Delivery, inspection and farm operators need a six-rotor electric aircraft that lifts heavy loads and is flown by radio from the picture of a nose camera. Today they choose between costly turnkey machines and light frames that were never meant for the weight. A specialist maker will sell ours as a kit through dealers, who also carry out repairs. They stock 18 inch propellers and want to keep to that class.

The load hangs on 25 mm straps. Operators have their own loading stands, so the aircraft needs no legs. It flies in dry weather, often over dusty fields.

It must accept:
- two 12-cell 22 Ah packs of 4.9 kg each, strapped on and joined outside the aircraft into one plug (44.4 V nominal, 50.4 V full)
- flight controllers with M3 holes at 30.5 x 30.5 mm
- a 19 mm camera with M2 side screws
- a video transmitter with M2 holes at 20 x 20 mm and an SMA antenna
- motors with M4 threads at 21 x 21 mm

The maker has lathes, mills, routers, printers, presses and an assembly room. Its suppliers offer castings, mouldings, composites, sheet metal, profiles, grinding, finishing, springs, harnesses and assembled circuit boards.

| Target | Value |
|---|---|
| Payload, besides the packs | 20 kg |
| Full thrust | at least 1.5 times full take-off weight |
| Hover with full payload, a fifth of the charge left | at least 10 min, in air up to 40 °C |
| Width over turning propellers | at most 1.6 m |
| Empty mass, without packs | at most 7 kg |
| Arm exchange | hand tools, no soldering |
| Volume | 300 a year |
| Parts and labour | at most 1,600 euros |

**Design reasoning**

**What 20 kg asks of each rotor**

I budget 5.2 kg for the empty aircraft. The iron and copper in the motors may bring it nearer 6 kg, so I work the loads at 6. With 9.8 kg of packs and 20 kg of payload, take-off mass is 35.8 kg, or 351 N. Each rotor hovers at 59 N and must reach 88 N for the 1.5 factor. I design for 100 N. Six of those give 1.7 g, so the payload can pull on the frame with about 340 N.

**How far apart the rotors stand**

An 18 inch propeller sweeps 457 mm. The 1.6 m limit would allow motors at a radius of 571 mm, but every extra millimetre lengthens the lever on the arm's root. I choose 490 mm. Neighbouring axes are then also 490 mm apart, the discs clear each other by 33 mm, and the span is 980 + 457 = 1,437 mm. The packs have the middle to themselves, out to a radius of 261 mm.

Three rotors turn each way, so their torques cancel. The order round the ring is not alternating, and the flight controller's mixer must be set to it. Yaw then comes mainly from the two opposite pairs that turn alike, which is less authority than six alternating rotors give. In return, if the left rotor stops, the other five can in principle still control lift, roll, pitch and yaw. An alternating ring cannot.

**Fixed arms between two plates**

Folding arms would travel better, but a hinge at the root would carry the whole bending moment and add mass six times over. Nothing in the brief asks for a folded size. The arms are fixed tubes, clamped between two flat plates 30 mm apart, with no shell.

Thrust acts 325 mm outside the clamp's edge: 100 N x 325 mm = 32.5 N m. A 22 x 19 mm tube has a section modulus of 464 mm³, so it sees 70 MPa. Carbon tube stands several hundred and weighs 53 g. The same tube in aluminium would weigh about 93 g.

The plates are routed phenolic laminate, 3 mm on top and 4 mm below. Woven carbon and epoxy plate is stiffer, but it costs several times as much, and the cost aim decides. Phenolic also insulates under the boards and lets the radio through. The payload straps pass round four bridges in the bottom plate, each 8 mm wide and 28 mm long. At 85 N each, taken as a simple beam, they see 14 MPa, where such laminate breaks at roughly 100.

**One section for thirty clamp halves**

Thirty milled blocks per aircraft would strain the budget. I draw one aluminium profile, half a tube clamp, and saw it to 28, 18 and 20 mm. That uses about 200 m a year. The halves stay 1 mm apart when tight, so the screws always squeeze the tube.

At the root, the long clamp's centre stands 40 mm outside the short one's. It holds the arm down with 100 x 379 / 40 = 948 N, or 237 N on each of its four upper M3 screws. The two below, 31 mm outside the short clamp's centre, each see about 100 x 379 / 31 / 2 = 611 N. Tightened to 0.8 N m, each screw clamps with about 1,300 N.

A 3 mm pin at each end of the tube keeps the motor upright and at its radius. The inner pin also reaches into the bottom plate.

**Motor, controller and heat at the tip**

Ten minutes of hover is steady duty, so heat must leave as fast as it is made. Six speed controllers in the hub would warm each other between the plates. I put one under each motor, in the propeller's wash. Its transistors press through gap pads against the ceiling of a milled aluminium housing. The price is a long pair of supply leads, so each controller needs six polymer capacitors beside it.

A milled 6061 mount joins tube, motor and housing. Its deck is weakest beside the lead slot and the housing's screw holes, where about 19 mm of width is left at 5 mm thick. There, 100 N at 27.5 mm gives 35 MPa, or some 105 at a hole's edge; 6061-T6 yields at about 270.

**Turning an 18 inch propeller without gears**

At 230 rpm/V and 44.4 V the motor runs at 10,200 rpm unloaded, which suits this propeller directly. A gearbox would add wear and mass.

I estimate 70 W of winding loss in loaded hover. With 40 milliohm that means 42 A, or 0.0415 x 42 = 1.7 N m, against 2.2 N m rated. Torque rises with thrust, so 100 N needs 3.0 N m or slightly more, against a peak of 3.1. That margin may vanish, but the required 88 N takes 1.7 x 1.5 = 2.6 N m, within the peak. Whether 36 V still gives the speed for it must be calculated.

Thrust goes through the stud's nut into the shaft, and from the screw and washer at its foot into the lower 698 bearing. With 40 N of spring preload the bearing carries 140 N, inside a quarter of its static rating of roughly 900 N, a usual limit for axial load on small bearings. Three dowels take the torque into the propeller.

Base, cap, ring and shaft are turned, since 1,800 sets a year suit a lathe and repay no casting tool. Stators, magnets and bearings are bought.

**Blades from a mould**

The propellers are moulded in glass-filled nylon, 900 of each hand a year. Thick roots would form voids, so the hub is cored and each root is fluted underneath. The blades rise outward, so that their own pull offsets part of the lift's bending.

**Copper, boards and aerials**

Loaded hover draws an estimated 165 A. From a nearly empty pack at 36 V, the same power takes 165 x 44.4 / 36 = 204 A. That would overload a 180 A battery plug by 13%, so I use an anti-spark plug with 12 mm contacts, rated 250 A. Two heavy leads bring the current to a distribution board in the middle of the bay, and a pair runs inside each tube to its controller. The flight controller stands above that board on silicone dampers, on the same four screws. The camera sits at the nose. A printed holder at the tail carries both antennas, with the video one leaning aft between the rear discs.

**Building it and changing an arm**

Each arm is finished on the bench and laid on its root pin. Its power goes through a keyed plug and its signals through a socket. The upper clamps follow, then the top plate with camera and battery pad. The plate's standoffs are released from below, so the pad stays on. Propellers go on last, after the motors have been tested without them.

**Check against the brief**

- Payload of 20 kg: the strap bridges, tube and mount pass on paper. The plates' bending between the arms is not worked out; it must be before release, and a loaded frame is to be tested.
- Full thrust: 1.7 times take-off weight if each rotor gives 100 N. To be tested, because the torque margin is thin and the speed at 36 V is still to be calculated.
- Hover: 0.8 x 44 Ah / 165 A = 12.8 min. To be tested, also for heat at 40 °C.
- Width: met, 1,437 mm.
- Empty mass: not shown to be within 7 kg, with 5.2 kg budgeted and 6 kg taken for the loads. The model's masses are to be summed and the first aircraft is to be weighed.
- Arm exchange: met without soldering, but the top plate must come off. That means 36 screws above and six below.
- Pack voltage: the capacitors stand 63 V against 50.4 V, but the controllers' transistors still need a rating.
- Listed fittings: met, with holes at 30.5, 20 and 21 mm and a 20 mm gap for the camera.
- Volume: only the propellers need moulds, but the machine hours for 300 a year aren't worked out yet.
- Cost: not costed; parts and labour must be priced against 1,600 euros before release. The shared clamp profile, the phenolic plates and the moulded propellers serve it.

Weak spots that stay open:
- The controller housing covers one of the mount's three cooling vents and part of the other two. If the windings' temperature, yet to be calculated for 40 °C, is too high, the housing must hang lower, on spacers, to uncover them.
- The motors are open, and only the bearings' shields keep dust out. Dusty fields call for contact seals, and for coated boards in the open bay.
- The mount also has holes at 34 x 34 mm, but ordinary screw heads there would meet the controller housing; they need countersinks.

design.py (build123d, millimetres) builds the pieces and their assembly, and ends with product, the parts list, where each made piece names the folder of its shop programs. Its other words: bodies: what moves as one, the first standing still; joins: how the copies of a body hold; joints: a tree, each at 0 in the pose drawn; flexible: thin and springy; cables: drawn only; order: each copy with the way it comes from, and how far; show: about six seconds of the product at work; in_place: wound, tied or threaded where it sits; carries: the load of its use; yearly: how many are made in a year; spec: the ratings, loads, sizes and flows of such a product; drives: what moves each axis; tools: tool points with their payload; balances: it walks, flies, swims or balances. Part 1 of 2:

FILE: design.py
"""Heavy-lift FPV hexacopter: 980 mm wheelbase, six direct-drive outrunners with three-blade 18 x 10 propellers."""

import math

from build123d import *


# ---- Layout. The hub's own X points to the nose, its Y to the left, and z = 0 lies on the tubes' axes.
HEADING = -60
ARM_RADIUS = 490
ARM_ANGLES = [30 + 60 * k for k in range(6)]
SENSES = [1, 1, -1, 1, -1, -1]  # 1: anticlockwise from above; three of each cancel in yaw, and the controller's mixer is set to this order
BLADE_ANGLES = [54, 27, 112, 115, 110, 33]
BAY = 30
TOP_T, BOTTOM_T, PAD_T = 3, 4, 2
TUBE_D, TUBE_BORE, TUBE_L = 22, 19, 356
GROMMET_BORE, GROMMET_L, GROMMET_LIP, GROMMET_SQUEEZE = 16, 6, 1.5, 0.2

# ---- Screws: clearance hole, tap drill, pitch, and the button head of ISO 7380 (diameter, height, key)
CLEAR = {2: 2.4, 3: 3.4, 4: 4.5}
TAP_DRILL = {2: 1.6, 3: 2.5, 4: 3.3}
PITCH = {2: 0.4, 3: 0.5, 4: 0.7, 6: 1}
BUTTON = {3: (5.7, 1.65, 2), 4: (7.6, 2.2, 2.5)}
SUNK_D = 6.8
INSERT_D, INSERT_L = 4, 5
AXIS_Z = BUTTON[3][1] + BOTTOM_T + BAY / 2

# ---- Tube clamps, all cut from one extrusion
CLAMP_W, CLAMP_GAP, CLAMP_SPAN = 35, 1, 28
CROWN_W, CROWN_DROP, CHANNEL_W, CHANNEL_DEPTH = 6, 0.4, 7.5, (1.8, 6.2)
LONG_L, LONG_PITCH, LONG_AT = 28, 18, 151
SHORT_L, SHORT_AT = 18, 111
TIP_L, TIP_PITCH, TIP_THREAD = 20, 11, 11
# A pin at each end of a tube keeps its motor upright and at its radius; the inner one also takes the arm's shear into the bottom plate
PIN_D, PIN_SEAT, PIN_HOLE, ROOT_PIN_L, TIP_PIN_L = 3, 2.98, 3.1, 8, 6
ROOT_SCREWS = [SHORT_AT, LONG_AT - LONG_PITCH / 2, LONG_AT + LONG_PITCH / 2]

# ---- Plates. Outlines and windows give the left half; a slot is (x, y, length, width, angle)
TIP_W = 38
TOP_TIP, TOP_NOSE, TOP_TAIL, END_W = 165, 177, -173, 44
SIDE_WINDOW = [(24, 151), (43, 88), (100, 88), (113, 100)]
NOSE_WINDOW = [(167, 28), (154, 31), (138, 47), (150, 59)]
ROOT_WINDOW_AT, ROOT_WINDOW = 141, (25, 14)
STRAP_SLOTS = [(0, 0, 32, 4, 0), (40, 0, 30, 4, 0), (-40, 0, 30, 4, 0), (0, 31, 48, 7, 0), (113, 32, 38, 4, 0), (-113, 32, 38, 4, 0), (72, 11, 10, 4, 35), (-72, 11, 10, 4, -35)]
TAIL_SLOT = (-149, 26, 24, 10, 90)
NOSE_HOLES, NOSE_HOLE_D = [(128, 0), (141, 0)], 5
BOTTOM_TIP, BOTTOM_END, BOTTOM_SHOULDER = 150, 160, 143
BOTTOM_WINDOW = [(27, 124), (32, 84), (96, 84)]
PAYLOAD_SLOTS = [(x, y, 28, 4, 0) for x in (-36, 36) for y in (62, 74)]  # four bridges for 25 mm straps
LIGHTENING = [(96, -26), (140, -26), (140, 26), (96, 26)]
STANDOFFS, STANDOFF_D = [(82, 0), (62, 52), (-62, 52), (-82, 0), (-62, -52), (62, -52)], 6
PAD_OUTLINE = [(136, 40), (102, 78), (42, 84), (28, 104), (-26, 104), (-42, 84), (-80, 82), (-83, 58), (-91, 26), (-136, 26)]
PAD_WINDOWS = [(3, 47, 46, 13, 0), (4, 73, 48, 13, 0), (1, 96, 44, 7, 0), (-47, 43, 44, 10, 12), (-46, 68, 42, 10, 3), (80, 42, 40, 9, 90), (45, 47, 56, 8, 87), (108, 17, 38, 11, 0), (-109, 16, 40, 11, 0)]
PAD_RELIEF, PAD_MARGIN = 9, 2

# ---- Motor mount and controller housing: x runs outward from the motor's axis
DECK_Z, DECK_T, DECK_D, DECK_NOSE, DECK_W = 24, 5, 58, 45, 36
HOUSING_X, HOUSING_H, HOUSING_WALL, CEILING = (-31, 58), 20, 1.5, 2
MOUNT_CLAMP_AT = HOUSING_X[0] - 1 - TIP_L / 2
MOTOR_PATTERNS = (21, 34)  # M4 motor seats, 21 x 21 and 34 x 34
MOTOR_SEAT_D, MOTOR_SEAT_DEPTH, DECK_HOLE_D = 8.5, 2.3, 14
DECK_VENT_D, DECK_SPOKE, DECK_VENT_R = (22, 53), 11, 3.1
LEAD_SLOT_X, LEAD_SLOT_W, LEAD_FLOOR = (-60, -24.5), 13, TUBE_BORE / 2 + TIP_PIN_L
POST_X, POST_Y, POST_W = (-27.5, 38), 13.5, 8
POCKET_R, COVER_T, COVER_NOTCH = 2.6, 1, (13, 14)
ESC_SIZE, ESC_HOLES, ESC_T, ESC_TOP = (46, 30), (40, 24), 1.6, DECK_Z - 6
FET_H, PEDESTAL_L, THERMAL_T, THERMAL_GAP, THERMAL_SIZE = 1, 30, 1.5, 1.15, (29, 5.5)
PHASE_PAD, PHASE_PITCH, BRIDGE_PITCH, SUPPLY_PAD, WIRE_HOLE_D = -18.7, 6, 9, (18.7, 5.5), 3.2
ESC_SOCKET, ESC_SOCKET_H = -10.5, 4.3
CAP_D, CAP_L, CAP_PITCH, CAP_LEAD, CAP_HOLE_D = 10, 12.5, 5, (0.6, 2.5), 0.9
CAP_ROWS, CAP_SPACING, CAP_SCREW, CAP_MARGIN = (28.6, 50), 10.5, (POST_X[1], 6), 0.5
PLUG_SIZE, PLUG_EAR, PLUG_THREAD = (9, 21, 30), 2, 7  # MR60 pattern, upright
PLUG_SPLIT, PLUG_ENGAGE, PLUG_WALL, CONTACT_D, PLUG_LEAD_Z = 18, 8, 1, 3.5, (7.5, 25)
TIE_W, TIE_T, TIE_X, LEAD_TIE_X = 3.6, 1, 33, -55
PHASE_D, FEED_D, SIGNAL_D, MAIN_D = 3.5, 4.3, 2, 8.5
PHASE_LANES = (-3.8, 0, 3.8)
TUBE_END = HOUSING_X[0] - GROMMET_LIP
DECK_TOP = DECK_Z + DECK_T
HOUSING_FOOT = DECK_Z - HOUSING_H
PEDESTAL_Z = ESC_TOP + FET_H + THERMAL_GAP
HOUSING_FLOORS = ESC_TOP, ESC_TOP + ESC_T, PEDESTAL_Z, DECK_Z - CEILING

# ---- Motor: z = 0 is the underside of its base
MOTOR_D, MOTOR_H = 62, 58
BASE_D, BASE_T, BASE_RIM, BASE_ARM, BASE_HUB_D = 60, 5.5, 1.5, 7.5, 26
BEARING_BORE, BEARING_D, BEARING_W, INNER_RING_D = 8, 19, 6, 11.5  # 698 ZZ
BEARING_Z, STEP_D = (7, 39), 17
STATOR_D, STATOR_BORE, STATOR_Z, STATOR_H, SHOULDER_D = 52, 23, 16, 20, 25
# Seven turns a tooth, 60 g of copper, 40 milliohm from line to line: 70 W in loaded hover. The teeth run at 1.6 T and the ring at 1.8 T
TEETH, TOOTH_W, YOKE_D, SHOE_T, SHOE_GAP = 12, 4.5, 27.5, 1.2, 4
COIL_R, COIL_T, COIL_END = (15, 24.2), (1.4, 2.8), 4
POLES, MAGNET_W, AIR_GAP, GLUE = 14, 8, 0.5, 0.05
RING_Z, RING_BORE, SOCKET_D, SOCKET_L = (15, 41), 58, 60.4, 4
COMB_L, COMB_PLAY = 3, 0.1
RIM_TOP, RIM_BORE, BOSS_D, BOSS_FOOT = 45, 55.5, 26, 54
SPOKES, SPOKE_W, VENT_D, VENT_R = 12, 2.2, (28, 55), 1.6
COLLAR_D, COLLAR_T, PRESS, JOURNAL_PLAY, SEAT_PLAY = 11.5, 1.1, 0.03, 0.01, 0.02
SPRING_D, SPRING_T, SPRING_FITTED, SPRING_FREE, END_WASHER = (11.5, 8.4), 0.2, 2.4, 4.3, (10, 4.3, 0.8)
SHAFT_FOOT, SHAFT_TOP, STUD_D, STUD_THREAD, END_THREAD = BEARING_Z[0], 83, 6, 14, 9
DOWEL_D, DOWEL_HOLE, DOWEL_L, DOWEL_CIRCLE, DOWEL_SUNK = 4, 3.97, 10, 17, 5
LEAD_IN = 0.4
TUBE_TOP = BEARING_Z[1] + BEARING_W
MAGNET_TOP = STATOR_Z + STATOR_H
COLLAR_Z = TUBE_TOP + SPRING_FITTED
CAP_UNDER = COLLAR_Z + COLLAR_T

# ---- Propeller. A blade row: radius, leading and trailing edge in plan, height of the leading edge, thickness, edge
# The blades cone upward out of the hub, so that their own pull takes off most of the thrust's bending: 30 MPa in the root's fillet at 100 N a rotor, 17 in loaded hover
PROP_D, PROP_PITCH, BLADES, CAMBER = 457, 254, 3, 0.035
HUB_D, HUB_H, HUB_BORE, HUB_DRAFT, ROOT_FILLET = 28, 14, 6.1, 0.7, 2
HUB_PARTING, CORES, CORE_D, CORE_DEPTH = 6, 9, 4.15, 11  # a web lies on each blade's centre line
FLUTE_W, FLUTE_DRAFT, FLUTE_PARTS, FLUTE_SKIN = 3.4, 2, (0.3, 0.63), (3.4, 3.6, 4, 6.5)
ROOT_TWIST = {7: 4, 16: 10, 26: 20, 41: 29, 60: 31}
BLADE = [(7, 10, -10, 6.8, 9.2, 2.6), (16, 10.5, -10.5, 7.8, 9.2, 2.4), (26, 12, -12, 10.7, 8, 1.8), (41, 14.5, -15, 14, 6, 1.2), (60, 17, -18, 15.5, 4.6, 0.9),
         (80, 19, -17.5, 15.5, 4, 0.9), (100, 20, -16, 15.5, 3.5, 0.9), (120, 20.5, -14, 15.5, 3.1, 0.9), (140, 20, -12, 15.5, 2.8, 0.9), (160, 18.5, -10.5, 15.5, 2.5, 0.9),
         (180, 16, -9, 15.3, 2.2, 0.9), (198, 12.5, -8, 15.1, 2, 0.9), (214, 9.5, -7.5, 14.8, 1.7, 0.9), (PROP_D / 2, 6.5, -7, 14.5, 1.4, 0.9)]
SECTION_ANGLES = (0, 15, 45, 75, 105, 135, 165)  # a section's points crowd toward its edges, as those of a circle seen edge-on

# ---- Avionics
STACK = 30.5  # M3 flight-controller stack, 30.5 x 30.5
SPACER_D, SPACER_H, STACK_NUT_H, DAMPER = 6, 5, 4, (6.5, 4, 4, 2)
PDB_FLATS, PDB_T, MAIN_PAD, MAIN_HOLE_D = 116, 3.2, (-31.5, 10), 5
FEED_AT, FEED_PITCH, FEED_HOLE_D, FEED_SECTION, FEED_WALL = 49.5, 7.2, 2.7, (15.5, 8.2), 0.85  # XT60
FEED_BODY, FEED_NOSE, FEED_PLUG_L = (-1.85, 7.65), 7.7, 20
SIGNAL_SOCKET, HARNESS_SOCKET, VIDEO_SOCKET, SOCKET_MOUTH, SOCKET_H = (54, 15), (0, -38), (-17, 32), 2.6, 3
FC_SIZE, FC_T, FC_SOCKET, SOCKET_INSET = 36, 1.6, 4.2, 3.4
VTX_SIZE, VTX_HOLES, VTX_AT = (54, 28, 13), 20, (-108, 19)  # M2 transmitter seat, 20 x 20
FAN_SIZE, FAN_H, FAN_BORE, FAN_HUB_D, FAN_BLADES = 25, 7, 23.6, 13, 7
RX_SIZE, RX_AT = (12, 12, 3), (-66, -72)
SERVICE_SIZE, SERVICE_AT, SERVICE_HOLES, USB_MOUTH = (20, 14, 7.5), (64, 77), 15, (8.4, 2.6, 6.2)  # USB-C
CAMERA_W, CAMERA_L, CAMERA_GAP, CAMERA_X, LENS_D, LENS_L = 19, 14, 20, 166, 14, 11
CAMERA_WASHER, LENS_RISE = (6, 2.2, 0.7), 4
NOSE_X, NOSE_WALL, NOSE_SCREW = (153, 179), 3, (170, 17)
HOLDER_X, HOLDER_W, HOLDER_H, HOLDER_FOOT, HOLDER_SCREWS = (-186, -138), 18, 27, 8, (-143, -153)
MAST_TILT, MAST_AT, MAST_WALL, COAX_SLOT = 62, (-179, 24), 2.5, 4
SMA_D, SMA_PITCH, SMA_THREAD, SMA_FLATS, SMA_HEX, SMA_TAIL, SMA_GRIP = 6.35, 0.706, 11.4, 8, 2, 6, 5  # SMA bulkhead jack, 1/4-36
MAST_RUN, MAST_BEND_R, MAST_BEND, MAST_CABLE_D, MAST_CAP = 18, 150, 36, 3.5, (14, 18)
DIPOLE_AT, DIPOLE_L, DIPOLE_D, DIPOLE_SLEEVE = (-181, 5), 136, 2.4, 5
MAIN_PLUG_AT, MAIN_PLUG_SIZE, MAIN_PLUG_TILT, MAIN_PITCH = (-200, -19, 10), (40, 32, 17), 12, 11
MAIN_GRIP = (-125, -23)
FLOOR = -BAY / 2
PDB_Z = FLOOR + SPACER_H
DAMPER_Z = PDB_Z + PDB_T + STACK_NUT_H
FC_Z = DAMPER_Z + DAMPER[2]

UP = (Align.CENTER, Align.CENTER, Align.MIN)
DOWN = (Align.CENTER, Align.CENTER, Align.MAX)


def polar(angle, along, across=0):
    """The point that lies along a ray at that angle, and across it to the left."""
    c, s = math.cos(math.radians(angle)), math.sin(math.radians(angle))
    return along * c - across * s, along * s + across * c


def square(x, y=None, at=(0, 0)):
    """The four corners of a hole pattern."""
    return [(at[0] + i * x / 2, at[1] + j * (y or x) / 2) for i, j in ((1, 1), (-1, 1), (-1, -1), (1, -1))]


def both_sides(half):
    """A whole outline from its left half."""
    return half + [(x, -y) for x, y in reversed(half)]


def root_holes(radii):
    return [polar(a, r, side * CLAMP_SPAN / 2) for a in ARM_ANGLES for r in radii for side in (1, -1)]


def rounded(points, radius):
    with BuildSketch() as sketch:
        Polygon(*points, align=None)
        fillet(sketch.vertices(), radius)
    face = sketch.face()
    return face if face.normal_at().Z > 0 else -face


def windows(points, radius, ends=(1,)):
    """A window on both sides, and at both ends if asked."""
    return [rounded([(end * x, side * y) for x, y in points], radius) for end in ends for side in (1, -1)]


def slots(rows, grow=0, radius=None):
    """Slots on both sides of the centre line."""
    with BuildSketch() as sketch:
        for x, y, length, width, angle in rows:
            for side in (1, -1) if y else (1,):
                with Locations((x, side * y)):
                    if radius:
                        RectangleRounded(length, width, radius, rotation=side * angle)
                    else:
                        SlotOverall(length + grow, width + grow, rotation=side * angle)
    return sketch.sketch


def half_section(points):
    """A profile of (radius, z) points, ready to revolve about Z."""
    with BuildSketch(Plane.XZ) as sketch:
        Polygon(*points, align=None)
    return sketch.sketch


def tapped(size, depth):
    """A blind tapped hole from z = 0 downward: the thread, and the drill's run beyond it."""
    drill, end = TAP_DRILL[size] / 2, depth + 3 * PITCH[size]
    with BuildPart() as hole:
        revolve(half_section([(0, 0), (size / 2, 0), (size / 2, -depth), (drill, -depth), (drill, -end), (0, -end - drill * math.tan(math.radians(20)))]), Axis.Z)
    return hole.part


# ---------------------------------------------------------------- Hub
def make_top_plate():
    tips = [polar(a, TOP_TIP, side * TIP_W / 2) for a in ARM_ANGLES[:3] for side in (-1, 1)]
    with BuildPart() as plate:
        with BuildSketch():
            add(rounded(both_sides([(TOP_NOSE, END_W / 2), *tips, (TOP_TAIL, END_W / 2)]), 8))
            add(windows(SIDE_WINDOW, 5, (1, -1)) + windows(NOSE_WINDOW, 2.5), mode=Mode.SUBTRACT)
            add(slots([*STRAP_SLOTS, TAIL_SLOT]), mode=Mode.SUBTRACT)
            with PolarLocations(ROOT_WINDOW_AT, 6, ARM_ANGLES[0]):
                RectangleRounded(*ROOT_WINDOW, 2, mode=Mode.SUBTRACT)
        extrude(amount=TOP_T)
        with Locations(*root_holes(ROOT_SCREWS), *both_sides([NOSE_SCREW])):
            Hole(CLEAR[3] / 2)
        with Locations(*NOSE_HOLES):
            Hole(NOSE_HOLE_D / 2)
        with Locations(*[(x, y, TOP_T) for x, y in STANDOFFS]):
            CounterSinkHole(CLEAR[3] / 2, SUNK_D / 2, counter_sink_angle=90)
    return plate.part


def service_screws():
    return [(SERVICE_AT[0] + side * SERVICE_HOLES / 2, SERVICE_AT[1]) for side in (1, -1)]


def bottom_holes():
    """The bottom plate's holes, by drill size."""
    tie = [(MAIN_GRIP[0], MAIN_GRIP[1] + side * (MAIN_D + TIE_T / 2)) for side in (1, -1)]
    return {CLEAR[3]: [*root_holes(ROOT_SCREWS[:2]), *STANDOFFS, *square(STACK), *[(x, 0) for x in HOLDER_SCREWS]], CLEAR[2]: [*square(VTX_HOLES, at=VTX_AT), *service_screws()],
            CLEAR[4]: tie, PIN_HOLE: [polar(a, SHORT_AT) for a in ARM_ANGLES]}


def make_bottom_plate():
    half = TIP_W / 2
    corners = ((BOTTOM_SHOULDER, -half - 2), (BOTTOM_TIP, -half + 1), (BOTTOM_TIP, half - 1), (BOTTOM_SHOULDER, half + 2))
    tips = [polar(a, *corner) for a in ARM_ANGLES[:3] for corner in corners]
    with BuildPart() as plate:
        with BuildSketch():
            add(rounded(both_sides([(BOTTOM_END, END_W / 2), *tips[1:-1], (-BOTTOM_END, END_W / 2)]), 4))
            add(windows(BOTTOM_WINDOW, 5, (1, -1)), mode=Mode.SUBTRACT)
            add([slots(PAYLOAD_SLOTS), rounded(LIGHTENING, 6)], mode=Mode.SUBTRACT)
        extrude(amount=BOTTOM_T)
        for size, places in bottom_holes().items():
            with Locations(*places):
                Hole(size / 2)
    return plate.part


def make_battery_pad():
    under = [slot for slot in STRAP_SLOTS if slot[0] > -100]
    heads = [p for p in root_holes([SHORT_AT]) if p[0] > CLAMP_SPAN]
    with BuildPart() as pad:
        with BuildSketch():
            add(rounded(both_sides(PAD_OUTLINE), 5))
            add(slots(under, PAD_MARGIN), mode=Mode.SUBTRACT)
            add(slots(PAD_WINDOWS, radius=2), mode=Mode.SUBTRACT)
            with Locations(*heads, NOSE_HOLES[0]):
                Circle(PAD_RELIEF / 2, mode=Mode.SUBTRACT)
        extrude(amount=PAD_T)
    return pad.part


def clamp_section():
    """The extrusion, across X, with the tube's axis at the origin; its feet bear on the plate above, and its crown stays just clear."""
    inner, outer, top = CROWN_W / 2, CROWN_W / 2 + CHANNEL_W, BAY / 2
    with BuildSketch(Plane.YZ) as section:
        with Locations((0, CLAMP_GAP / 2)):
            Rectangle(CLAMP_W, (BAY - CLAMP_GAP) / 2, align=(Align.CENTER, Align.MIN))
        channel = [(inner, top - CROWN_DROP), (inner, top - CHANNEL_DEPTH[0]), (outer, top - CHANNEL_DEPTH[1]), (outer, top)]
        Polygon(*channel, *[(-y, z) for y, z in reversed(channel)], align=None, mode=Mode.SUBTRACT)
        Circle(TUBE_D / 2, mode=Mode.SUBTRACT)
        fillet([v for v in section.vertices() if abs(v.X) > CLAMP_W / 2 - 0.1 or CLAMP_GAP < v.Y < top - 1], 0.8)
    return section.sketch


def clamp_holes(length):
    return both_sides([(0, CLAMP_SPAN / 2)]) if length == SHORT_L else square({LONG_L: LONG_PITCH, TIP_L: TIP_PITCH}[length], CLAMP_SPAN)


def clamp(length, hole):
    with BuildPart() as half:
        extrude(clamp_section(), length / 2, both=True)
        with Locations(*clamp_holes(length)):
            Hole(hole / 2)
    return half.part


def make_long_upper_clamp():
    return clamp(LONG_L, CLEAR[3])


def make_long_lower_clamp():
    return clamp(LONG_L, 3)


def make_short_upper_clamp():
    return clamp(SHORT_L, CLEAR[3])


def make_short_lower_clamp():
    with BuildPart() as half:
        add(clamp(SHORT_L, 3))
        Hole(PIN_SEAT / 2)
    return half.part


def make_tip_clamp():
    return clamp(TIP_L, CLEAR[3])


def make_camera_housing():
    length = NOSE_X[1] - NOSE_X[0]
    with BuildPart() as housing:
        with Locations((NOSE_X[0], 0, 0)):
            Box(length, END_W, BAY, align=(Align.MIN, Align.CENTER, Align.CENTER))
        fillet(housing.edges().filter_by(Axis.X), 1.5)
        chamfer(housing.faces().sort_by(Axis.X)[-1].edges(), 0.5)
        with BuildSketch(Plane.YZ.offset(NOSE_X[0])):
            Rectangle(CAMERA_GAP, BAY - 2 * NOSE_WALL)
        extrude(amount=length - NOSE_WALL, mode=Mode.SUBTRACT)
        with BuildSketch(Plane.YZ.offset(NOSE_X[1])):  # the lens can be tilted 15 degrees up
            with Locations((0, LENS_RISE / 2)):
                SlotCenterToCenter(LENS_RISE, LENS_D + 2, rotation=90)
        extrude(amount=-NOSE_WALL, mode=Mode.SUBTRACT)
        for side in (1, -1):
            with Locations(Plane((CAMERA_X, side * END_W / 2, 0), z_dir=(0, side, 0))):
                CounterBoreHole(CLEAR[2] / 2, 2.5, (END_W - CAMERA_GAP) / 2 - NOSE_WALL, END_W / 2)
        with Locations(*[(x, y, BAY / 2) for x, y in both_sides([NOSE_SCREW])]):
            Hole(INSERT_D / 2, INSERT_L + 2)
    return housing.part


def mast_plane():
    """The face that carries the video antenna's jack; its z leans aft and up."""
    return Plane((MAST_AT[0], 0, FLOOR + MAST_AT[1]), x_dir=(0, 1, 0), z_dir=(-math.cos(math.radians(MAST_TILT)), 0, math.sin(math.radians(MAST_TILT))))


def make_antenna_holder():
    rear, front = HOLDER_X
    tower = rear + 22
    with BuildPart() as holder:
        with BuildSketch(Plane.XZ):
            with Locations((0, FLOOR)):
                Polygon((rear, 0), (front, 0), (front, HOLDER_FOOT), (tower + 4, HOLDER_FOOT), (tower, HOLDER_FOOT + 4), (tower, HOLDER_H - 4), (tower - 4, HOLDER_H), (rear, HOLDER_H), align=None)
        extrude(amount=HOLDER_W / 2, both=True)
        split(bisect_by=mast_plane(), keep=Keep.BOTTOM)
        with Locations(mast_plane()):
            Hole(SMA_D / 2 + 0.2, MAST_WALL)
        with BuildSketch(mast_plane().offset(-MAST_WALL)):
            RegularPolygon(SMA_FLATS / 2 + 0.2, 6, major_radius=False, rotation=30)
        extrude(amount=-HOLDER_H - 5, mode=Mode.SUBTRACT)
        with Locations((MAST_AT[0] + 6, 0, FLOOR + HOLDER_FOOT)):
            Box(tower - rear, COAX_SLOT, HOLDER_FOOT, align=(Align.MIN, Align.CENTER, Align.MIN), mode=Mode.SUBTRACT)
        with Locations((DIPOLE_AT[0], 0, FLOOR + DIPOLE_AT[1])):
            Cylinder(DIPOLE_SLEEVE / 2 + 0.1, HOLDER_W, rotation=(90, 0, 0), mode=Mode.SUBTRACT)
        with Locations(*[Plane((x, 0, FLOOR), z_dir=(0, 0, -1)) for x in HOLDER_SCREWS]):
            Hole(INSERT_D / 2, INSERT_L + 1.5)
    return holder.part


# ---------------------------------------------------------------- Circuit boards, bare
def feed_pads():
    """Plus and minus of each arm on the distribution board."""
    return [(polar(a, FEED_AT, FEED_PITCH / 2), polar(a, FEED_AT, -FEED_PITCH / 2)) for a in ARM_ANGLES]


def signal_socket(angle):
    """Along and across an arm: its signal socket stands on the nose's side of its feed socket."""
    return SIGNAL_SOCKET[0], SIGNAL_SOCKET[1] * (-1 if angle < 180 else 1)


def phase_pads():
    return [(PHASE_PAD, k * PHASE_PITCH) for k in (-1, 0, 1)]


def make_distribution_board():
    with BuildPart() as board:
        with BuildSketch() as outline:
            RegularPolygon(PDB_FLATS / 2, 6, major_radius=False)
            fillet(outline.vertices(), 8)
        extrude(amount=PDB_T)
        with Locations(*square(STACK)):
            Hole(1.6)
        with Locations(*[pad for pair in feed_pads() for pad in pair]):
            Hole(FEED_HOLE_D / 2)
        with Locations(*both_sides([MAIN_PAD])):
            Hole(MAIN_HOLE_D / 2)
    return board.part


def make_flight_controller():
    with BuildPart() as board:
        with BuildSketch():
            RectangleRounded(FC_SIZE, FC_SIZE, 2.5)
        extrude(amount=FC_T)
        with Locations(*square(STACK)):
            Hole(DAMPER[1] / 2)
    return board.part


def make_speed_controller():
    with BuildPart() as board:
        with BuildSketch():
            RectangleRounded(*ESC_SIZE, 2)
        extrude(amount=ESC_T)
        with Locations(*square(*ESC_HOLES)):
            Hole(1.1)
        with Locations(*both_sides([SUPPLY_PAD]), *phase_pads()):
            Hole(WIRE_HOLE_D / 2)
    return board.part


def capacitor_places():
    return [(x, k * CAP_SPACING) for x in CAP_ROWS for k in (-1, 0, 1)]


def make_capacitor_board():
    """It fills the housing's nose round the outer posts. Its tongue laps the speed controller, and the two feeds are soldered through both boards."""
    wide, neck, post = DECK_W / 2 - HOUSING_WALL - CAP_MARGIN, POST_Y - POST_W / 2 - CAP_MARGIN, POST_W / 2 + CAP_MARGIN
    tongue, shoulder, end = PEDESTAL_L / 2 + CAP_MARGIN, ESC_SIZE[0] / 2 + CAP_MARGIN, HOUSING_X[1] - HOUSING_WALL - CAP_MARGIN
    half = [(tongue, neck), (shoulder, neck), (shoulder, wide), (POST_X[1] - post, wide), (POST_X[1] - post, neck), (POST_X[1] + post, neck), (POST_X[1] + post, wide), (end, wide)]
    with BuildPart() as board:
        extrude(rounded(both_sides(half), POCKET_R - CAP_MARGIN), ESC_T)
        with Locations(*both_sides([CAP_SCREW])):
            Hole(1.1)
        with Locations(*both_sides([SUPPLY_PAD])):
            Hole(WIRE_HOLE_D / 2)
        with Locations(*capacitor_places()):
            with GridLocations(CAP_PITCH, 0, 2, 1):
                Hole(CAP_HOLE_D / 2)
    return board.part


# ---------------------------------------------------------------- Arm tip
def housing_screws():
    """Where cover and housing hang from the deck."""
    return both_sides([(x, POST_Y) for x in POST_X])


def mount_screws():
    return square(TIP_PITCH, CLAMP_SPAN, (MOUNT_CLAMP_AT, 0))


def plug_screws():
    return both_sides([(MOUNT_CLAMP_AT, CLAMP_SPAN / 2)])


def motor_holes(pattern):
    return square(pattern)


def deck_outline():
    root = MOUNT_CLAMP_AT - TIP_L / 2
    with BuildSketch() as deck:
        add(rounded(both_sides([(DECK_NOSE + 6, 6), (DECK_NOSE - 3, DECK_W / 2), (root, DECK_W / 2)]), 2))
        Circle(DECK_D / 2)
        fillet([v for v in deck.vertices() if abs(math.hypot(v.X, v.Y) - DECK_D / 2) < 0.01 and abs(v.Y) > 1], 8)
    return deck.sketch


def lead_slot():
    with BuildSketch() as slot:
        with Locations((sum(LEAD_SLOT_X) / 2, 0)):
            SlotOverall(LEAD_SLOT_X[1] - LEAD_SLOT_X[0], LEAD_SLOT_W)
    return slot.sketch


def deck_vents():
    """They lie under three of the motor's four vents; the fourth quarter carries the motor to the saddle."""
    return [face for face in (Rot(0, 0, 45) * spoked(*DECK_VENT_D, 4, DECK_SPOKE, DECK_VENT_R)).faces() if face.center().X > -1]


def make_motor_mount():
    with BuildPart() as mount:
        extrude(Pos(0, 0, DECK_Z) * deck_outline(), DECK_T)
        with BuildSketch(Plane.XY.offset(DECK_Z)):
            with Locations((MOUNT_CLAMP_AT, 0)):
                RectangleRounded(TIP_L, DECK_W, 2)
        extrude(amount=CLAMP_GAP / 2 - DECK_Z)
        with Locations((MOUNT_CLAMP_AT, 0, 0)):
            Cylinder(TUBE_D / 2, TIP_L, rotation=(0, 90, 0), mode=Mode.SUBTRACT)
        extrude(Pos(0, 0, LEAD_FLOOR) * lead_slot(), DECK_TOP, mode=Mode.SUBTRACT)
        extrude(deck_vents(), DECK_TOP, dir=(0, 0, 1), mode=Mode.SUBTRACT)
        with Locations((MOUNT_CLAMP_AT, 0)):
            Hole(PIN_SEAT / 2)
        with Locations(*housing_screws()):
            Hole(1.5)
        with Locations(*[(x, y, DECK_TOP) for x, y in plug_screws()]):
            add(tapped(3, PLUG_THREAD), mode=Mode.SUBTRACT)
        with Locations(*[(x, y, CLAMP_GAP / 2) for x, y in mount_screws()]):
            add(tapped(3, TIP_THREAD), rotation=(180, 0, 0), mode=Mode.SUBTRACT)
        with Locations(Plane((0, 0, DECK_Z), x_dir=(1, 0, 0), z_dir=(0, 0, -1))):
            Hole(DECK_HOLE_D / 2)
            with Locations(*motor_holes(MOTOR_PATTERNS[0])):
                CounterBoreHole(CLEAR[4] / 2, MOTOR_SEAT_D / 2, MOTOR_SEAT_DEPTH, DECK_T)
            with Locations(*motor_holes(MOTOR_PATTERNS[1])):
                Hole(CLEAR[4] / 2)
    return mount.part


def housing_outline():
    with BuildSketch() as outline:
        with Locations((sum(HOUSING_X) / 2, 0)):
            RectangleRounded(HOUSING_X[1] - HOUSING_X[0], DECK_W, 2)
    return outline.sketch


def housing_pocket(level):
    """The room inside: 0 up to the controller's seats, 1 to the rib that carries the capacitor board, 2 to the pedestal, 3 to the ceiling."""
    inner, neck = DECK_W / 2 - HOUSING_WALL, POST_Y - POST_W / 2
    end, out, pedestal = HOUSING_X[1] - HOUSING_WALL, HOUSING_X[0] - 8, PEDESTAL_L / 2
    near, far = ESC_HOLES[0] / 2 - 3, ESC_HOLES[0] / 2 + 3
    rib = POST_X[1] - POST_W / 2, POST_X[1] + POST_W / 2
    post = lambda x0, x1: [(x0, inner), (x0, neck), (x1, neck), (x1, inner)]
    mouth = lambda x: [(out, neck), (x, neck), (x, inner)]
    nose = [(rib[1], inner), (end, inner)]
    shapes = [[[*mouth(POST_X[0] + POST_W / 2), *post(*rib), (end, inner)]],
              [[*mouth(-near), *post(near, far), *post(*rib), (end, inner)]],
              [[*mouth(-near), *post(near, far), (rib[0], inner)], nose],
              [[(out, neck), (-pedestal, neck)], [(pedestal, neck), (far, neck), (far, inner), (rib[0], inner)], nose]][level]
    return [rounded(both_sides(half), POCKET_R) for half in shapes]


def board_screws():
    return square(*ESC_HOLES) + both_sides([CAP_SCREW])


def make_controller_housing():
    with BuildPart() as housing:
        extrude(Pos(0, 0, HOUSING_FOOT) * housing_outline(), HOUSING_H)
        for level, (low, high) in enumerate(zip((HOUSING_FOOT, *HOUSING_FLOORS), HOUSING_FLOORS)):
            for pocket in housing_pocket(level):
                extrude(Pos(0, 0, low) * pocket, high - low, dir=(0, 0, 1), mode=Mode.SUBTRACT)
        with Locations(*housing_screws()):
            Hole(CLEAR[3] / 2)
        with Locations(*board_screws()):
            Hole(1)
    return housing.part


def make_controller_cover():
    with BuildPart() as cover:
        with BuildSketch():
            add(housing_outline())
            with Locations((HOUSING_X[0], 0)):
                SlotOverall(2 * COVER_NOTCH[0], COVER_NOTCH[1], mode=Mode.SUBTRACT)
        extrude(amount=COVER_T)
        with Locations(*housing_screws()):
            Hole(CLEAR[3] / 2)
    return cover.part


# ---------------------------------------------------------------- Motor
def base_profile():
    seat, step, tube, c = (BEARING_D + SEAT_PLAY) / 2, STEP_D / 2, (STATOR_BORE - GLUE) / 2, LEAD_IN
    outside = [(BASE_D / 2, 0), (BASE_D / 2, BASE_T - c), (BASE_D / 2 - c, BASE_T), (SHOULDER_D / 2, BASE_T), (SHOULDER_D / 2, STATOR_Z), (tube, STATOR_Z), (tube, TUBE_TOP - c), (tube - c, TUBE_TOP)]
    upper = [(seat + c, TUBE_TOP), (seat, TUBE_TOP - c), (seat, BEARING_Z[1]), (step, BEARING_Z[1])]
    lower = [(step, BEARING_Z[0] + BEARING_W), (seat, BEARING_Z[0] + BEARING_W), (seat, c), (seat + c, 0)]
    return outside, upper, lower


def spoked(bore, rim, count, width, radius, turn=0):
    """The windows between the spokes of a wheel."""
    with BuildSketch() as sketch:
        Circle(rim / 2)
        Circle(bore / 2, mode=Mode.SUBTRACT)
        with PolarLocations(rim / 4, count, turn):
            Rectangle(rim * 0.6, width, mode=Mode.SUBTRACT)
        fillet([v for face in sketch.faces() for v in face.vertices()], radius)
    return sketch.sketch


def base_windows():
    return Rot(0, 0, 45) * spoked(BASE_HUB_D, BASE_D - 2 * BASE_RIM, 4, BASE_ARM, 2.6)


def make_motor_base():
    with BuildPart() as base:
        revolve(half_section(sum(base_profile(), [])), Axis.Z)
        extrude(base_windows(), BASE_T, dir=(0, 0, 1), mode=Mode.SUBTRACT)
        with Locations(*[p for pattern in MOTOR_PATTERNS for p in motor_holes(pattern)]):
            Cylinder(2, BASE_T, align=UP, mode=Mode.SUBTRACT)
    return base.part


def cap_profile():
    bore, spigot, step, c = BEARING_BORE / 2, (SOCKET_D - GLUE) / 2, RING_Z[1] - SOCKET_L + 0.3, LEAD_IN
    comb, foot = (RING_BORE - COMB_PLAY) / 2, MAGNET_TOP - COMB_L
    top = [(bore + c, MOTOR_H), (BOSS_D / 2 - c, MOTOR_H), (BOSS_D / 2, MOTOR_H - c), (BOSS_D / 2, BOSS_FOOT), (MOTOR_D / 2 - 3, RIM_TOP + 1.5), (MOTOR_D / 2, RIM_TOP - 1)]
    side = [(MOTOR_D / 2, RING_Z[1]), (spigot, RING_Z[1]), (spigot, step + c), (spigot - c, step), (comb, step), (comb, foot + c), (comb - c, foot)]
    under = [(RIM_BORE / 2, foot), (RIM_BORE / 2, RIM_TOP - 2.5), (BOSS_D / 2, CAP_UNDER), (bore + c, CAP_UNDER), (bore, CAP_UNDER + c), (bore, MOTOR_H - c)]
    return top, side, under


def cap_vents():
    return spoked(*VENT_D, SPOKES, SPOKE_W, VENT_R)


def dowel_places():
    return [polar(360 / BLADES * (k + 0.5), DOWEL_CIRCLE / 2) for k in range(BLADES)]


def make_bell_cap():
    """The notches of its comb set each magnet's place and height. The bonded bell is balanced to G6.3 with putty"""
    with BuildPart() as cap:
        revolve(half_section(sum(cap_profile(), [])), Axis.Z)
        extrude(cap_vents(), MOTOR_H, dir=(0, 0, 1), mode=Mode.SUBTRACT)
        with Locations((0, 0, MAGNET_TOP)):
            with PolarLocations(RIM_BORE / 2, POLES):
                Box(MAGNET_W, MAGNET_W + COMB_PLAY, COMB_L, align=DOWN, mode=Mode.SUBTRACT)
        with Locations(*dowel_places()):
            Hole(DOWEL_HOLE / 2)
    return cap.part


def ring_profile():
    outer, bore, socket, c = MOTOR_D / 2, RING_BORE / 2, SOCKET_D / 2, 0.3
    return [(outer, RING_Z[1]), (outer, RING_Z[0] + c), (outer - c, RING_Z[0]), (bore + c, RING_Z[0]), (bore, RING_Z[0] + c), (bore, RING_Z[1] - SOCKET_L), (socket, RING_Z[1] - SOCKET_L), (socket, RING_Z[1] - c), (socket + c, RING_Z[1])]


def make_flux_ring():
    with BuildPart() as ring:
        revolve(half_section(ring_profile()), Axis.Z)
    return ring.part


def shaft_profile():
    journal, seat, stud, c, step = (BEARING_BORE - JOURNAL_PLAY) / 2, (BEARING_BORE + PRESS) / 2, STUD_D / 2, LEAD_IN, MOTOR_H - 0.5
    lower = [(journal - c, SHAFT_FOOT), (journal, SHAFT_FOOT + c), (journal, COLLAR_Z), (COLLAR_D / 2, COLLAR_Z)]
    upper = [(COLLAR_D / 2, CAP_UNDER), (seat, CAP_UNDER), (seat, step - 1), (seat - c, step), (stud, step), (stud, SHAFT_TOP - 0.7), (stud - 0.7, SHAFT_TOP)]
    return lower, upper


def make_motor_shaft():
    """Thrust goes through the screw and washer at its foot into the lower bearing; a wave spring under the collar preloads the pair. Dowels carry the propeller's torque."""
    lower, upper = shaft_profile()
    with BuildPart() as shaft:
        revolve(half_section([(0, SHAFT_FOOT), *lower, *upper, (0, SHAFT_TOP)]), Axis.Z)
        with Locations((0, 0, SHAFT_FOOT)):
            add(tapped(4, END_THREAD), rotation=(180, 0, 0), mode=Mode.SUBTRACT)
    return shaft.part


# ---------------------------------------------------------------- Propeller
def blade_point(row, part, side):
    """A point of a blade's section, that part of the chord behind the leading edge; side 1 above, -1 below, 0 on the camber line."""
    radius, lead, trail, rise, thick, edge = row
    twist = math.radians(ROOT_TWIST[radius]) if radius in ROOT_TWIST else math.atan(PROP_PITCH / (2 * math.pi * radius))
    back = (lead - trail) * part
    half = (edge + (thick - edge) * 2.6 * math.sqrt(max(part, 0)) * (1 - part)) / 2 / math.cos(twist)
    return Vector(radius, lead - back, rise - back * math.tan(twist) + 4 * CAMBER * back * (1 - part) + side * half)


def blade_section(row):
    """One closed curve, which starts on the blade's back."""
    angles = [half + angle for half in (0, 180) for angle in SECTION_ANGLES]
    angles = angles[3:] + [angle + 360 for angle in angles[:4]]
    points = [blade_point(row, (1 - math.cos(math.radians(a))) / 2, (1 if a % 360 < 180 else -1) if a % 180 else 0) for a in angles[:-1]]
    return Face(Wire([Edge.make_spline(points, periodic=True, parameters=angles)]))


def root_flute(side):
    """One of two round-topped flutes under a root, which leave it three ribs that mould without voids. It starts in a core of the hub and runs out by itself."""
    crowns = [blade_point(row, FLUTE_PARTS[side < 0], 1) - Vector(0, 0, skin) for row, skin in zip(BLADE[1:], FLUTE_SKIN)]
    start = Vector(*polar(side * 180 / CORES, DOWEL_CIRCLE / 2), crowns[0].Z)
    y, z = polar(FLUTE_DRAFT, FLUTE_W / 2)
    foot = y + (HUB_H + z) * math.tan(math.radians(FLUTE_DRAFT))
    with BuildPart() as flute:
        for crown in (start, *crowns):
            with BuildSketch(Plane(crown - Vector(0, 0, FLUTE_W / 2), x_dir=(0, 1, 0), z_dir=(1, 0, 0))):
                with BuildLine():
                    ThreePointArc((y, z), (0, FLUTE_W / 2), (-y, z))
                    Polyline((-y, z), (-foot, -HUB_H), (foot, -HUB_H), (y, z))
                make_face()
        loft()
    return flute.part


def make_anticlockwise_propeller():
    """Each moulding is balanced to G6.3 by scraping the blades' undersides"""
    lean = math.tan(math.radians(HUB_DRAFT))
    rim, bore = HUB_D / 2, HUB_BORE / 2
    with BuildPart() as blade:
        loft([blade_section(row) for row in BLADE])
    with BuildPart() as hub:
        revolve(half_section([(0, 0), (rim - HUB_PARTING * lean, 0), (rim, HUB_PARTING), (rim - (HUB_H - HUB_PARTING) * lean, HUB_H), (0, HUB_H)]), Axis.Z)
    with BuildPart() as prop:
        add(hub.part, rotation=(0, 0, 180 / BLADES))
        with PolarLocations(0, BLADES):
            add(blade.part)
        roots = [e for e in prop.edges().filter_by(GeomType.BSPLINE) if all(abs(math.hypot((e @ t).X, (e @ t).Y) - rim) < 0.3 for t in (0, 0.5, 1))]
        fillet(roots, ROOT_FILLET)
        revolve(half_section([(0, 0), (bore + LEAD_IN, 0), (bore + 0.1, LEAD_IN), (bore, HUB_H), (0, HUB_H)]), Axis.Z, mode=Mode.SUBTRACT)
        with PolarLocations(DOWEL_CIRCLE / 2, CORES, 180 / CORES):
            Cone(CORE_D / 2 + 0.06, CORE_D / 2 - 0.07, CORE_DEPTH, align=UP, mode=Mode.SUBTRACT)
        for flute in [root_flute(side) for side in (1, -1)]:
            with PolarLocations(0, BLADES):
                add(flute, mode=Mode.SUBTRACT)
    return prop.part


def make_clockwise_propeller():
    with BuildPart() as prop:
        mirror(make_anticlockwise_propeller(), about=Plane.XZ)
    return prop.part


# ---------------------------------------------------------------- Bought parts
def sleeve(outer, bore, height):
    with BuildPart() as part:
        Cylinder(outer / 2, height, align=UP)
        Hole(bore / 2)
    return part.part


def shank(size, length, start=0):
    return [(0, -length), (size * 0.38, -length), (size / 2, size * 0.12 - length), (size / 2, start)]


def socket_screw(profile, top, key, depth):
    with BuildPart() as screw:
        revolve(profile, Axis.Z)
        with BuildSketch(Plane.XY.offset(top)):
            RegularPolygon(key / 2, 6, major_radius=False)
        extrude(amount=-depth, mode=Mode.SUBTRACT)
    return screw.part


def button_screw(size, length):
    head, height, key = BUTTON[size]
    with BuildSketch(Plane.XZ) as profile:
        with BuildLine():
            Polyline((key * 0.6, height), (0, height), *shank(size, length), (head / 2, 0), (head / 2, height * 0.15))
            RadiusArc((head / 2, height * 0.15), (key * 0.6, height), -head * 0.55)
        make_face()
    return socket_screw(profile.sketch, height, key, height * 0.65)


def cap_screw_m2(length):
    return socket_screw(half_section([*shank(2, length), (1.9, 0), (1.9, 1.8), (1.75, 2), (0, 2)]), 2, 1.5, 1.1)


def pan_screw_m2(length):
    with BuildPart() as screw:
        revolve(half_section([*shank(2, length), (2, 0), (2, 0.72), (1.7, 1.25), (1.2, 1.6), (0, 1.6)]), Axis.Z)
        with Locations((0, 0, 1.6)):
            with PolarLocations(0, 2, angular_range=180):
                Box(2, 0.45, 0.9, align=DOWN, mode=Mode.SUBTRACT)
    return screw.part


def sunk_screw_m3(length):
    return socket_screw(half_section([*shank(3, length, -1.86), (3.36, 0), (0, 0)]), 0, 2, 1.3)


def lock_nut(size, flats, hexagon, height, flange=0):
    with BuildPart() as nut:
        with BuildSketch():
            RegularPolygon(flats / 2, 6, major_radius=False)
        extrude(amount=hexagon)
        revolve(half_section([(0, 0), (flats * 0.47, 0), (flats * 0.47, height - 0.7), (flats * 0.4, height), (0, height)]), Axis.Z)
        if flange:
            revolve(half_section([(0, 0), (flange / 2, 0), (flange / 2, 1.1), (flats / 2 - 0.5, 2.3), (0, 2.3)]), Axis.Z)
        Hole(size / 2)
    return nut.part


def make_insert():
    with BuildPart() as insert:
        Cylinder(INSERT_D / 2, INSERT_L, align=DOWN)
        Hole(1.5)
    return insert.part


def dowel_pin(diameter, length):
    with BuildPart() as dowel:
        Cylinder(diameter / 2, length, align=UP)
        chamfer(dowel.edges().filter_by(GeomType.CIRCLE), diameter / 10)
    return dowel.part


def make_outer_ring():
    with BuildPart() as ring:
        Cylinder(BEARING_D / 2, BEARING_W, align=UP)
        chamfer(ring.edges().filter_by(GeomType.CIRCLE), 0.3)
        Hole(INNER_RING_D / 2 + 0.25)
    return ring.part


def make_wave_spring():
    outer, bore, turns = SPRING_D[0] / 2, SPRING_D[1] / 2, 5
    rise = (SPRING_FITTED - SPRING_T) / (turns - 1)
    with BuildPart() as spring:
        with Locations(*[(0, 0, rise * k) for k in range(turns)]):
            Cylinder(outer, SPRING_T, align=UP)
        Cylinder(bore + SPRING_T, SPRING_FITTED, align=UP)
        Hole(bore)
    return spring.part


def make_stator():
    with BuildPart() as stator:
        with BuildSketch(Plane.XY.offset(STATOR_Z)):
            Circle(STATOR_D / 2)
            Circle(STATOR_D / 2 - SHOE_T, mode=Mode.SUBTRACT)
            with PolarLocations(STATOR_D / 2, TEETH, 180 / TEETH):
                Rectangle(4 * SHOE_T, SHOE_GAP, mode=Mode.SUBTRACT)
            with PolarLocations((YOKE_D + STATOR_D) / 4 - SHOE_T / 2, TEETH):
                Rectangle((STATOR_D - YOKE_D) / 2, TOOTH_W)
            Circle(YOKE_D / 2)
            Circle(STATOR_BORE / 2, mode=Mode.SUBTRACT)
        extrude(amount=STATOR_H)
    return stator.part


def make_winding():
    with BuildPart() as coil:
        for radius, thick in zip(COIL_R, COIL_T):
            with BuildSketch(Plane.YZ.offset(radius)):
                with Locations((0, STATOR_Z + STATOR_H / 2)):
                    RectangleRounded(TOOTH_W + 2 * thick, STATOR_H + 2 * COIL_END, TOOTH_W / 2 + 1)
        loft()
        with Locations((0, 0, STATOR_Z)):
            Box(STATOR_D, TOOTH_W, STATOR_H, align=UP, mode=Mode.SUBTRACT)
    with BuildPart() as winding:
        with PolarLocations(0, TEETH):
            add(coil.part)
        with Locations((0, 0, STATOR_Z - COIL_END - 1)):
            add(sleeve(2 * COIL_R[0] + 8, 2 * COIL_R[0] + 2, 2.5))
    return winding.part


def make_magnet():
    with BuildPart() as magnet:
        with BuildSketch(Plane.XY.offset(STATOR_Z)):
            Circle((RING_BORE - GLUE) / 2)
            Circle(STATOR_D / 2 + AIR_GAP, mode=Mode.SUBTRACT)
            Rectangle(RING_BORE, MAGNET_W, align=(Align.MIN, Align.CENTER), mode=Mode.INTERSECT)
        extrude(amount=STATOR_H)
    return magnet.part


def make_arm_tube():
    """The pins' holes are drilled in one jig: above at the tip, below at the root."""
    with BuildPart() as tube:
        with BuildSketch(Plane.YZ):
            Circle(TUBE_D / 2)
            Circle(TUBE_BORE / 2, mode=Mode.SUBTRACT)
        extrude(amount=-TUBE_L)
        for x, align in ((MOUNT_CLAMP_AT, UP), (SHORT_AT - ARM_RADIUS, DOWN)):
            with Locations((x - TUBE_END, 0, 0)):
                Cylinder(PIN_HOLE / 2, TUBE_D, align=align, mode=Mode.SUBTRACT)
    return tube.part


def make_thermal_pad():
    with BuildPart() as pad:
        Box(*THERMAL_SIZE, THERMAL_T, align=DOWN)
    return pad.part


def make_capacitor():
    with BuildPart() as can:
        Cylinder(CAP_D / 2, CAP_L, align=DOWN)
        fillet(can.edges().filter_by(GeomType.CIRCLE), 0.8)
        with GridLocations(CAP_PITCH, 0, 2, 1):
            Cylinder(CAP_LEAD[0] / 2, CAP_LEAD[1], align=UP)
    return can.part


def keyed(length, width, corner):
    """A plug's section, with two corners cut off so that it goes in one way only."""
    with BuildSketch() as section:
        Rectangle(length, width)
        chamfer(section.vertices().group_by(Axis.Y)[0], corner)
    return section.sketch


def plug_nose(play):
    return keyed(PLUG_SIZE[0] - 2 * PLUG_WALL - play, PLUG_SIZE[1] - 2 * PLUG_WALL - play, 1.5)


def make_motor_plug():
    """The lower half of the pair, screwed to the deck: the motor's leads are soldered to its pins."""
    with BuildPart() as plug:
        Box(*PLUG_SIZE[:2], PLUG_SPLIT, align=UP)
        with BuildSketch():
            SlotOverall(CLAMP_SPAN + 7, 7, rotation=90)
        extrude(amount=PLUG_EAR)
        extrude(Pos(0, 0, PLUG_SPLIT) * plug_nose(0), -PLUG_ENGAGE, mode=Mode.SUBTRACT)
        with Locations((0, 0, PLUG_SPLIT - PLUG_ENGAGE)):
            with GridLocations(0, PHASE_PITCH, 1, 3):
                Cylinder(CONTACT_D / 2, PLUG_ENGAGE - 1, align=UP)
        with GridLocations(0, CLAMP_SPAN, 1, 2):
            Hole(CLEAR[3] / 2)
    return plug.part


def make_phase_socket():
    """The upper half, on the controller's leads; it pulls off upward."""
    with BuildPart() as socket:
        with Locations((0, 0, PLUG_SPLIT)):
            Box(*PLUG_SIZE[:2], PLUG_SIZE[2] - PLUG_SPLIT, align=UP)
        fillet(socket.edges().group_by(Axis.Z)[-1].filter_by(Axis.X), 3)
        extrude(Pos(0, 0, PLUG_SPLIT) * plug_nose(0.2), 0.3 - PLUG_ENGAGE)
        with Locations((0, 0, PLUG_SPLIT)):
            with GridLocations(0, PHASE_PITCH, 1, 3):
                Cylinder(CONTACT_D / 2, PLUG_ENGAGE, align=DOWN, mode=Mode.SUBTRACT)
    return socket.part

def feed_section(x, inset=0):
    """The section of an arm's power plug, that far outside the pins in the board."""
    width, height = FEED_SECTION
    return Plane((x, 0, height / 2), x_dir=(0, 0, -1), z_dir=(1, 0, 0)) * keyed(height - 2 * inset, width - 2 * inset, 2.5 - inset / 2)


def feed_contacts(x):
    return [Plane((x, side * FEED_PITCH / 2, FEED_SECTION[1] / 2), z_dir=(1, 0, 0)) for side in (1, -1)]


def make_feed_socket():
    with BuildPart() as socket:
        extrude(feed_section(FEED_BODY[0]), FEED_BODY[1] - FEED_BODY[0])
        extrude(feed_section(FEED_BODY[1], FEED_WALL + 0.1), FEED_NOSE)
        with Locations(*feed_contacts(FEED_BODY[1])):
            Cylinder(CONTACT_D / 2, FEED_NOSE, align=UP, mode=Mode.SUBTRACT)
        with GridLocations(0, FEED_PITCH, 1, 2):
            Cylinder(FEED_HOLE_D / 2 - 0.05, PDB_T + 0.5, align=DOWN)
    return socket.part


def make_feed_plug():
    with BuildPart() as plug:
        extrude(feed_section(FEED_BODY[1]), FEED_PLUG_L)
        extrude(feed_section(FEED_BODY[1], FEED_WALL), FEED_NOSE + 0.3, mode=Mode.SUBTRACT)
        with Locations(*feed_contacts(FEED_BODY[1] + 1)):
            Cylinder(CONTACT_D / 2, FEED_NOSE, align=UP)
    return plug.part


def cable_tie(left_half, head_z):
    """A tie drawn tight round an outline of (y, z) points, with its head at the side."""
    with BuildPart() as tie:
        with BuildSketch(Plane.YZ) as band:
            Polygon(*[(-y, z) for y, z in reversed(left_half)], *left_half, align=None)
            inside = band.face()
            offset(amount=TIE_T)
            add(inside, mode=Mode.SUBTRACT)
        extrude(amount=TIE_W / 2, both=True)
        with Locations((0, max(y for y, z in left_half) + TIE_T / 2, head_z)):
            Box(TIE_W + 2, 4, 5, align=(Align.CENTER, Align.MIN, Align.CENTER))
    return tie.part


def make_housing_tie():
    return cable_tie([(DECK_W / 2, HOUSING_FOOT - COVER_T), (DECK_W / 2, DECK_TOP)], HOUSING_FOOT + 3)


def make_lead_tie():
    round_tube = [polar(angle, TUBE_D / 2 / math.cos(math.radians(10))) for angle in range(-80, 21, 20)]
    return cable_tie([*round_tube, (LEAD_SLOT_W / 2, LEAD_FLOOR + PHASE_D - 1), (PHASE_LANES[-1], LEAD_FLOOR + PHASE_D + 0.2)], 0)


def make_battery_tie():
    return cable_tie([(MAIN_D, FLOOR - BOTTOM_T), (MAIN_D, FLOOR + MAIN_D * 0.7), (MAIN_D * 0.7, FLOOR + MAIN_D)], FLOOR + MAIN_D / 2)


def make_grommet():
    bore, seat, lip = GROMMET_BORE / 2, (TUBE_BORE + GROMMET_SQUEEZE) / 2, TUBE_D / 2 - 0.5
    with BuildPart() as grommet:
        revolve(half_section([(bore, GROMMET_L), (bore, -GROMMET_LIP), (lip, -GROMMET_LIP), (lip, 0), (seat, 0), (seat, GROMMET_L - 1), (seat - 0.5, GROMMET_L)]), Axis.Z)
    return grommet.part


def make_damper():
    outer, neck, under, over = DAMPER
    with BuildPart() as damper:
        Cylinder(outer / 2, under, align=UP)
        Cylinder(neck / 2, under + FC_T, align=UP)
        with Locations((0, 0, under + FC_T)):
            Cylinder(outer / 2 - 0.5, over, align=UP)
        Hole(1.5 + 0.05)
    return damper.part


def make_camera():
    with BuildPart() as camera:
        Box(CAMERA_L, CAMERA_W, CAMERA_W)
        fillet(camera.edges().filter_by(Axis.X), 2)
        with BuildSketch(Plane.YZ.offset(CAMERA_L / 2)):
            Circle(LENS_D / 2)
        extrude(amount=LENS_L)
        with Locations(Plane.YZ.offset(CAMERA_L / 2 + LENS_L)):
            Cone(3.5, 6, 1, align=DOWN, mode=Mode.SUBTRACT)
        for side in (1, -1):
            with Locations(Plane((0, side * CAMERA_W / 2, 0), z_dir=(0, side, 0))):
                Hole(1, 4)
    return camera.part


def make_transmitter():
    length, width, height = VTX_SIZE
    with BuildPart() as case:
        with BuildSketch():
            RectangleRounded(length, width, 2)
        extrude(amount=height)
        with Locations((0, 0, height)):
            with GridLocations(0, 3.5, 1, 5):
                Box(length, 2.3, 5, align=DOWN, mode=Mode.SUBTRACT)
        with Locations(*square(VTX_HOLES)):
            Hole(1)
    return case.part


def make_fan():
    """It blows down into the transmitter's fins."""
    with BuildPart() as fan:
        with BuildSketch():
            RectangleRounded(FAN_SIZE, FAN_SIZE, 2)
            Circle(FAN_BORE / 2, mode=Mode.SUBTRACT)
            Circle(FAN_HUB_D / 2)
        extrude(amount=FAN_H)
        with PolarLocations(0, 2, angular_range=180):
            Box(FAN_SIZE - 1, 1.2, 1, align=UP)
        with PolarLocations((FAN_BORE + FAN_HUB_D) / 4 - 0.7, FAN_BLADES):
            with Locations((0, 0, FAN_H / 2 + 0.7)):
                Box((FAN_BORE - FAN_HUB_D) / 2, 5.5, 0.5, rotation=(40, 0, 0))
        with Locations(*square(VTX_HOLES)):
            Hole(CLEAR[2] / 2)
    return fan.part


def make_service_socket():
    """The flight controller's USB port, brought out to the left front window."""
    length, width, height = SERVICE_SIZE
    with BuildPart() as socket:
        Box(*SERVICE_SIZE, align=UP)
        fillet(socket.edges().filter_by(Axis.Z), 1.5)
        with BuildSketch(Plane((0, width / 2, height / 2), x_dir=(1, 0, 0), z_dir=(0, 1, 0))):
            SlotOverall(*USB_MOUTH[:2])
        extrude(amount=-USB_MOUTH[2], mode=Mode.SUBTRACT)
        with GridLocations(SERVICE_HOLES, 0, 2, 1):
            Hole(1)
    return socket.part


def make_receiver():
    with BuildPart() as receiver:
        Box(*RX_SIZE, align=UP)
        fillet(receiver.edges().filter_by(Axis.Z), 1)
    return receiver.part


def make_jack_nut():
    with BuildPart() as nut:
        with BuildSketch():
            RegularPolygon(SMA_FLATS / 2, 6, major_radius=False, rotation=30)
            Circle(SMA_D / 2, mode=Mode.SUBTRACT)
        extrude(amount=SMA_HEX)
    return nut.part


def make_antenna_jack():
    with BuildPart() as jack:
        with BuildSketch():
            RegularPolygon(SMA_FLATS / 2, 6, major_radius=False, rotation=30)
        extrude(amount=-SMA_HEX)
        Cylinder(SMA_D / 2, SMA_THREAD, align=UP)
        Cylinder(2, SMA_HEX + SMA_TAIL, align=DOWN)
    return jack.part


def make_video_antenna():
    """Along z: the SMA plug with its sleeve, a bowed semi-rigid cable and the radome."""
    with BuildPart() as antenna:
        revolve(half_section([(0, SMA_GRIP), (SMA_D / 2, SMA_GRIP), (SMA_D / 2, 0), (SMA_FLATS / 2, 0), (SMA_FLATS / 2, MAST_RUN - 6), (MAST_CABLE_D / 2 + 0.5, MAST_RUN), (0, MAST_RUN)]), Axis.Z)
        with BuildLine(Plane.YZ):
            JernArc((0, MAST_RUN), (0, 1), MAST_BEND_R, -MAST_BEND)
        with BuildSketch(Plane.XY.offset(MAST_RUN)):
            Circle(MAST_CABLE_D / 2)
        sweep()
        tip = antenna.faces().filter_by(GeomType.PLANE).sort_by(Axis.Z)[-1]
        with BuildSketch(tip):
            Circle(MAST_CAP[0] / 2)
        extrude(amount=MAST_CAP[1])
        fillet([e for e in antenna.edges().filter_by(GeomType.CIRCLE) if abs(e.radius - MAST_CAP[0] / 2) < 0.01], 3.5)
    return antenna.part


def make_dipole():
    with BuildPart() as dipole:
        Cylinder(DIPOLE_D / 2, DIPOLE_L, rotation=(90, 0, 0))
        Cylinder(DIPOLE_SLEEVE / 2, HOLDER_W + 10, rotation=(90, 0, 0))
    return dipole.part


def make_battery_plug():
    length, width, height = MAIN_PLUG_SIZE
    with BuildPart() as plug:
        with BuildSketch(Plane.YZ.offset(-8)):
            RectangleRounded(width, height, 3)
        extrude(amount=8 - length)
        with BuildSketch(Plane.YZ):
            RectangleRounded(width - 7, height - 3, 5)
        extrude(amount=-8)
        with BuildSketch(Plane.YZ.offset(-length)):
            with GridLocations(width / 2, 0, 2, 1):
                Circle(6.5)
        extrude(amount=14, mode=Mode.SUBTRACT)
    return plug.part


# ---------------------------------------------------------------- Places
HUB = Pos(0, 0, AXIS_Z) * Rot(0, 0, HEADING)
ROOTS = [HUB * Rot(0, 0, a) for a in ARM_ANGLES]
TIPS = [root * Pos(ARM_RADIUS, 0, 0) for root in ROOTS]
MOTORS = [tip * Pos(0, 0, DECK_TOP) for tip in TIPS]
ROTORS = [motor * Rot(0, 0, blade - HEADING - arm) for motor, blade, arm in zip(MOTORS, BLADE_ANGLES, ARM_ANGLES)]
FLIP = Rot(180, 0, 0)
JACK = mast_plane().offset(-MAST_WALL).location
MAIN_PLUG = Pos(MAIN_PLUG_AT) * Rot(0, MAIN_PLUG_TILT, 0)


def spread(frames, points, z, turn=Location()):
    """A place at each point of each frame."""
    return [frame * Pos(x, y, z) * turn for frame in frames for x, y in points]


if __name__ == "__main__":
    m3x8, m3x10, m3x25, m3x30, m4x8 = (button_screw(*size) for size in ((3, 8), (3, 10), (3, 25), (3, 30), (4, 8)))
    m2x5, m2x6, m2x8, m2x12, sunk_m3x8 = cap_screw_m2(5), cap_screw_m2(6), pan_screw_m2(8), pan_screw_m2(12), sunk_screw_m3(8)
    long_upper, long_lower, short_upper, short_lower = make_long_upper_clamp(), make_long_lower_clamp(), make_short_upper_clamp(), make_short_lower_clamp()
    tube, mount, tip_clamp, housing, cover = make_arm_tube(), make_motor_mount(), make_tip_clamp(), make_controller_housing(), make_controller_cover()
    controller, thermal_pad, capacitor_board, capacitor = make_speed_controller(), make_thermal_pad(), make_capacitor_board(), make_capacitor()
    motor_plug, phase_socket, feed_socket, feed_plug = make_motor_plug(), make_phase_socket(), make_feed_socket(), make_feed_plug()
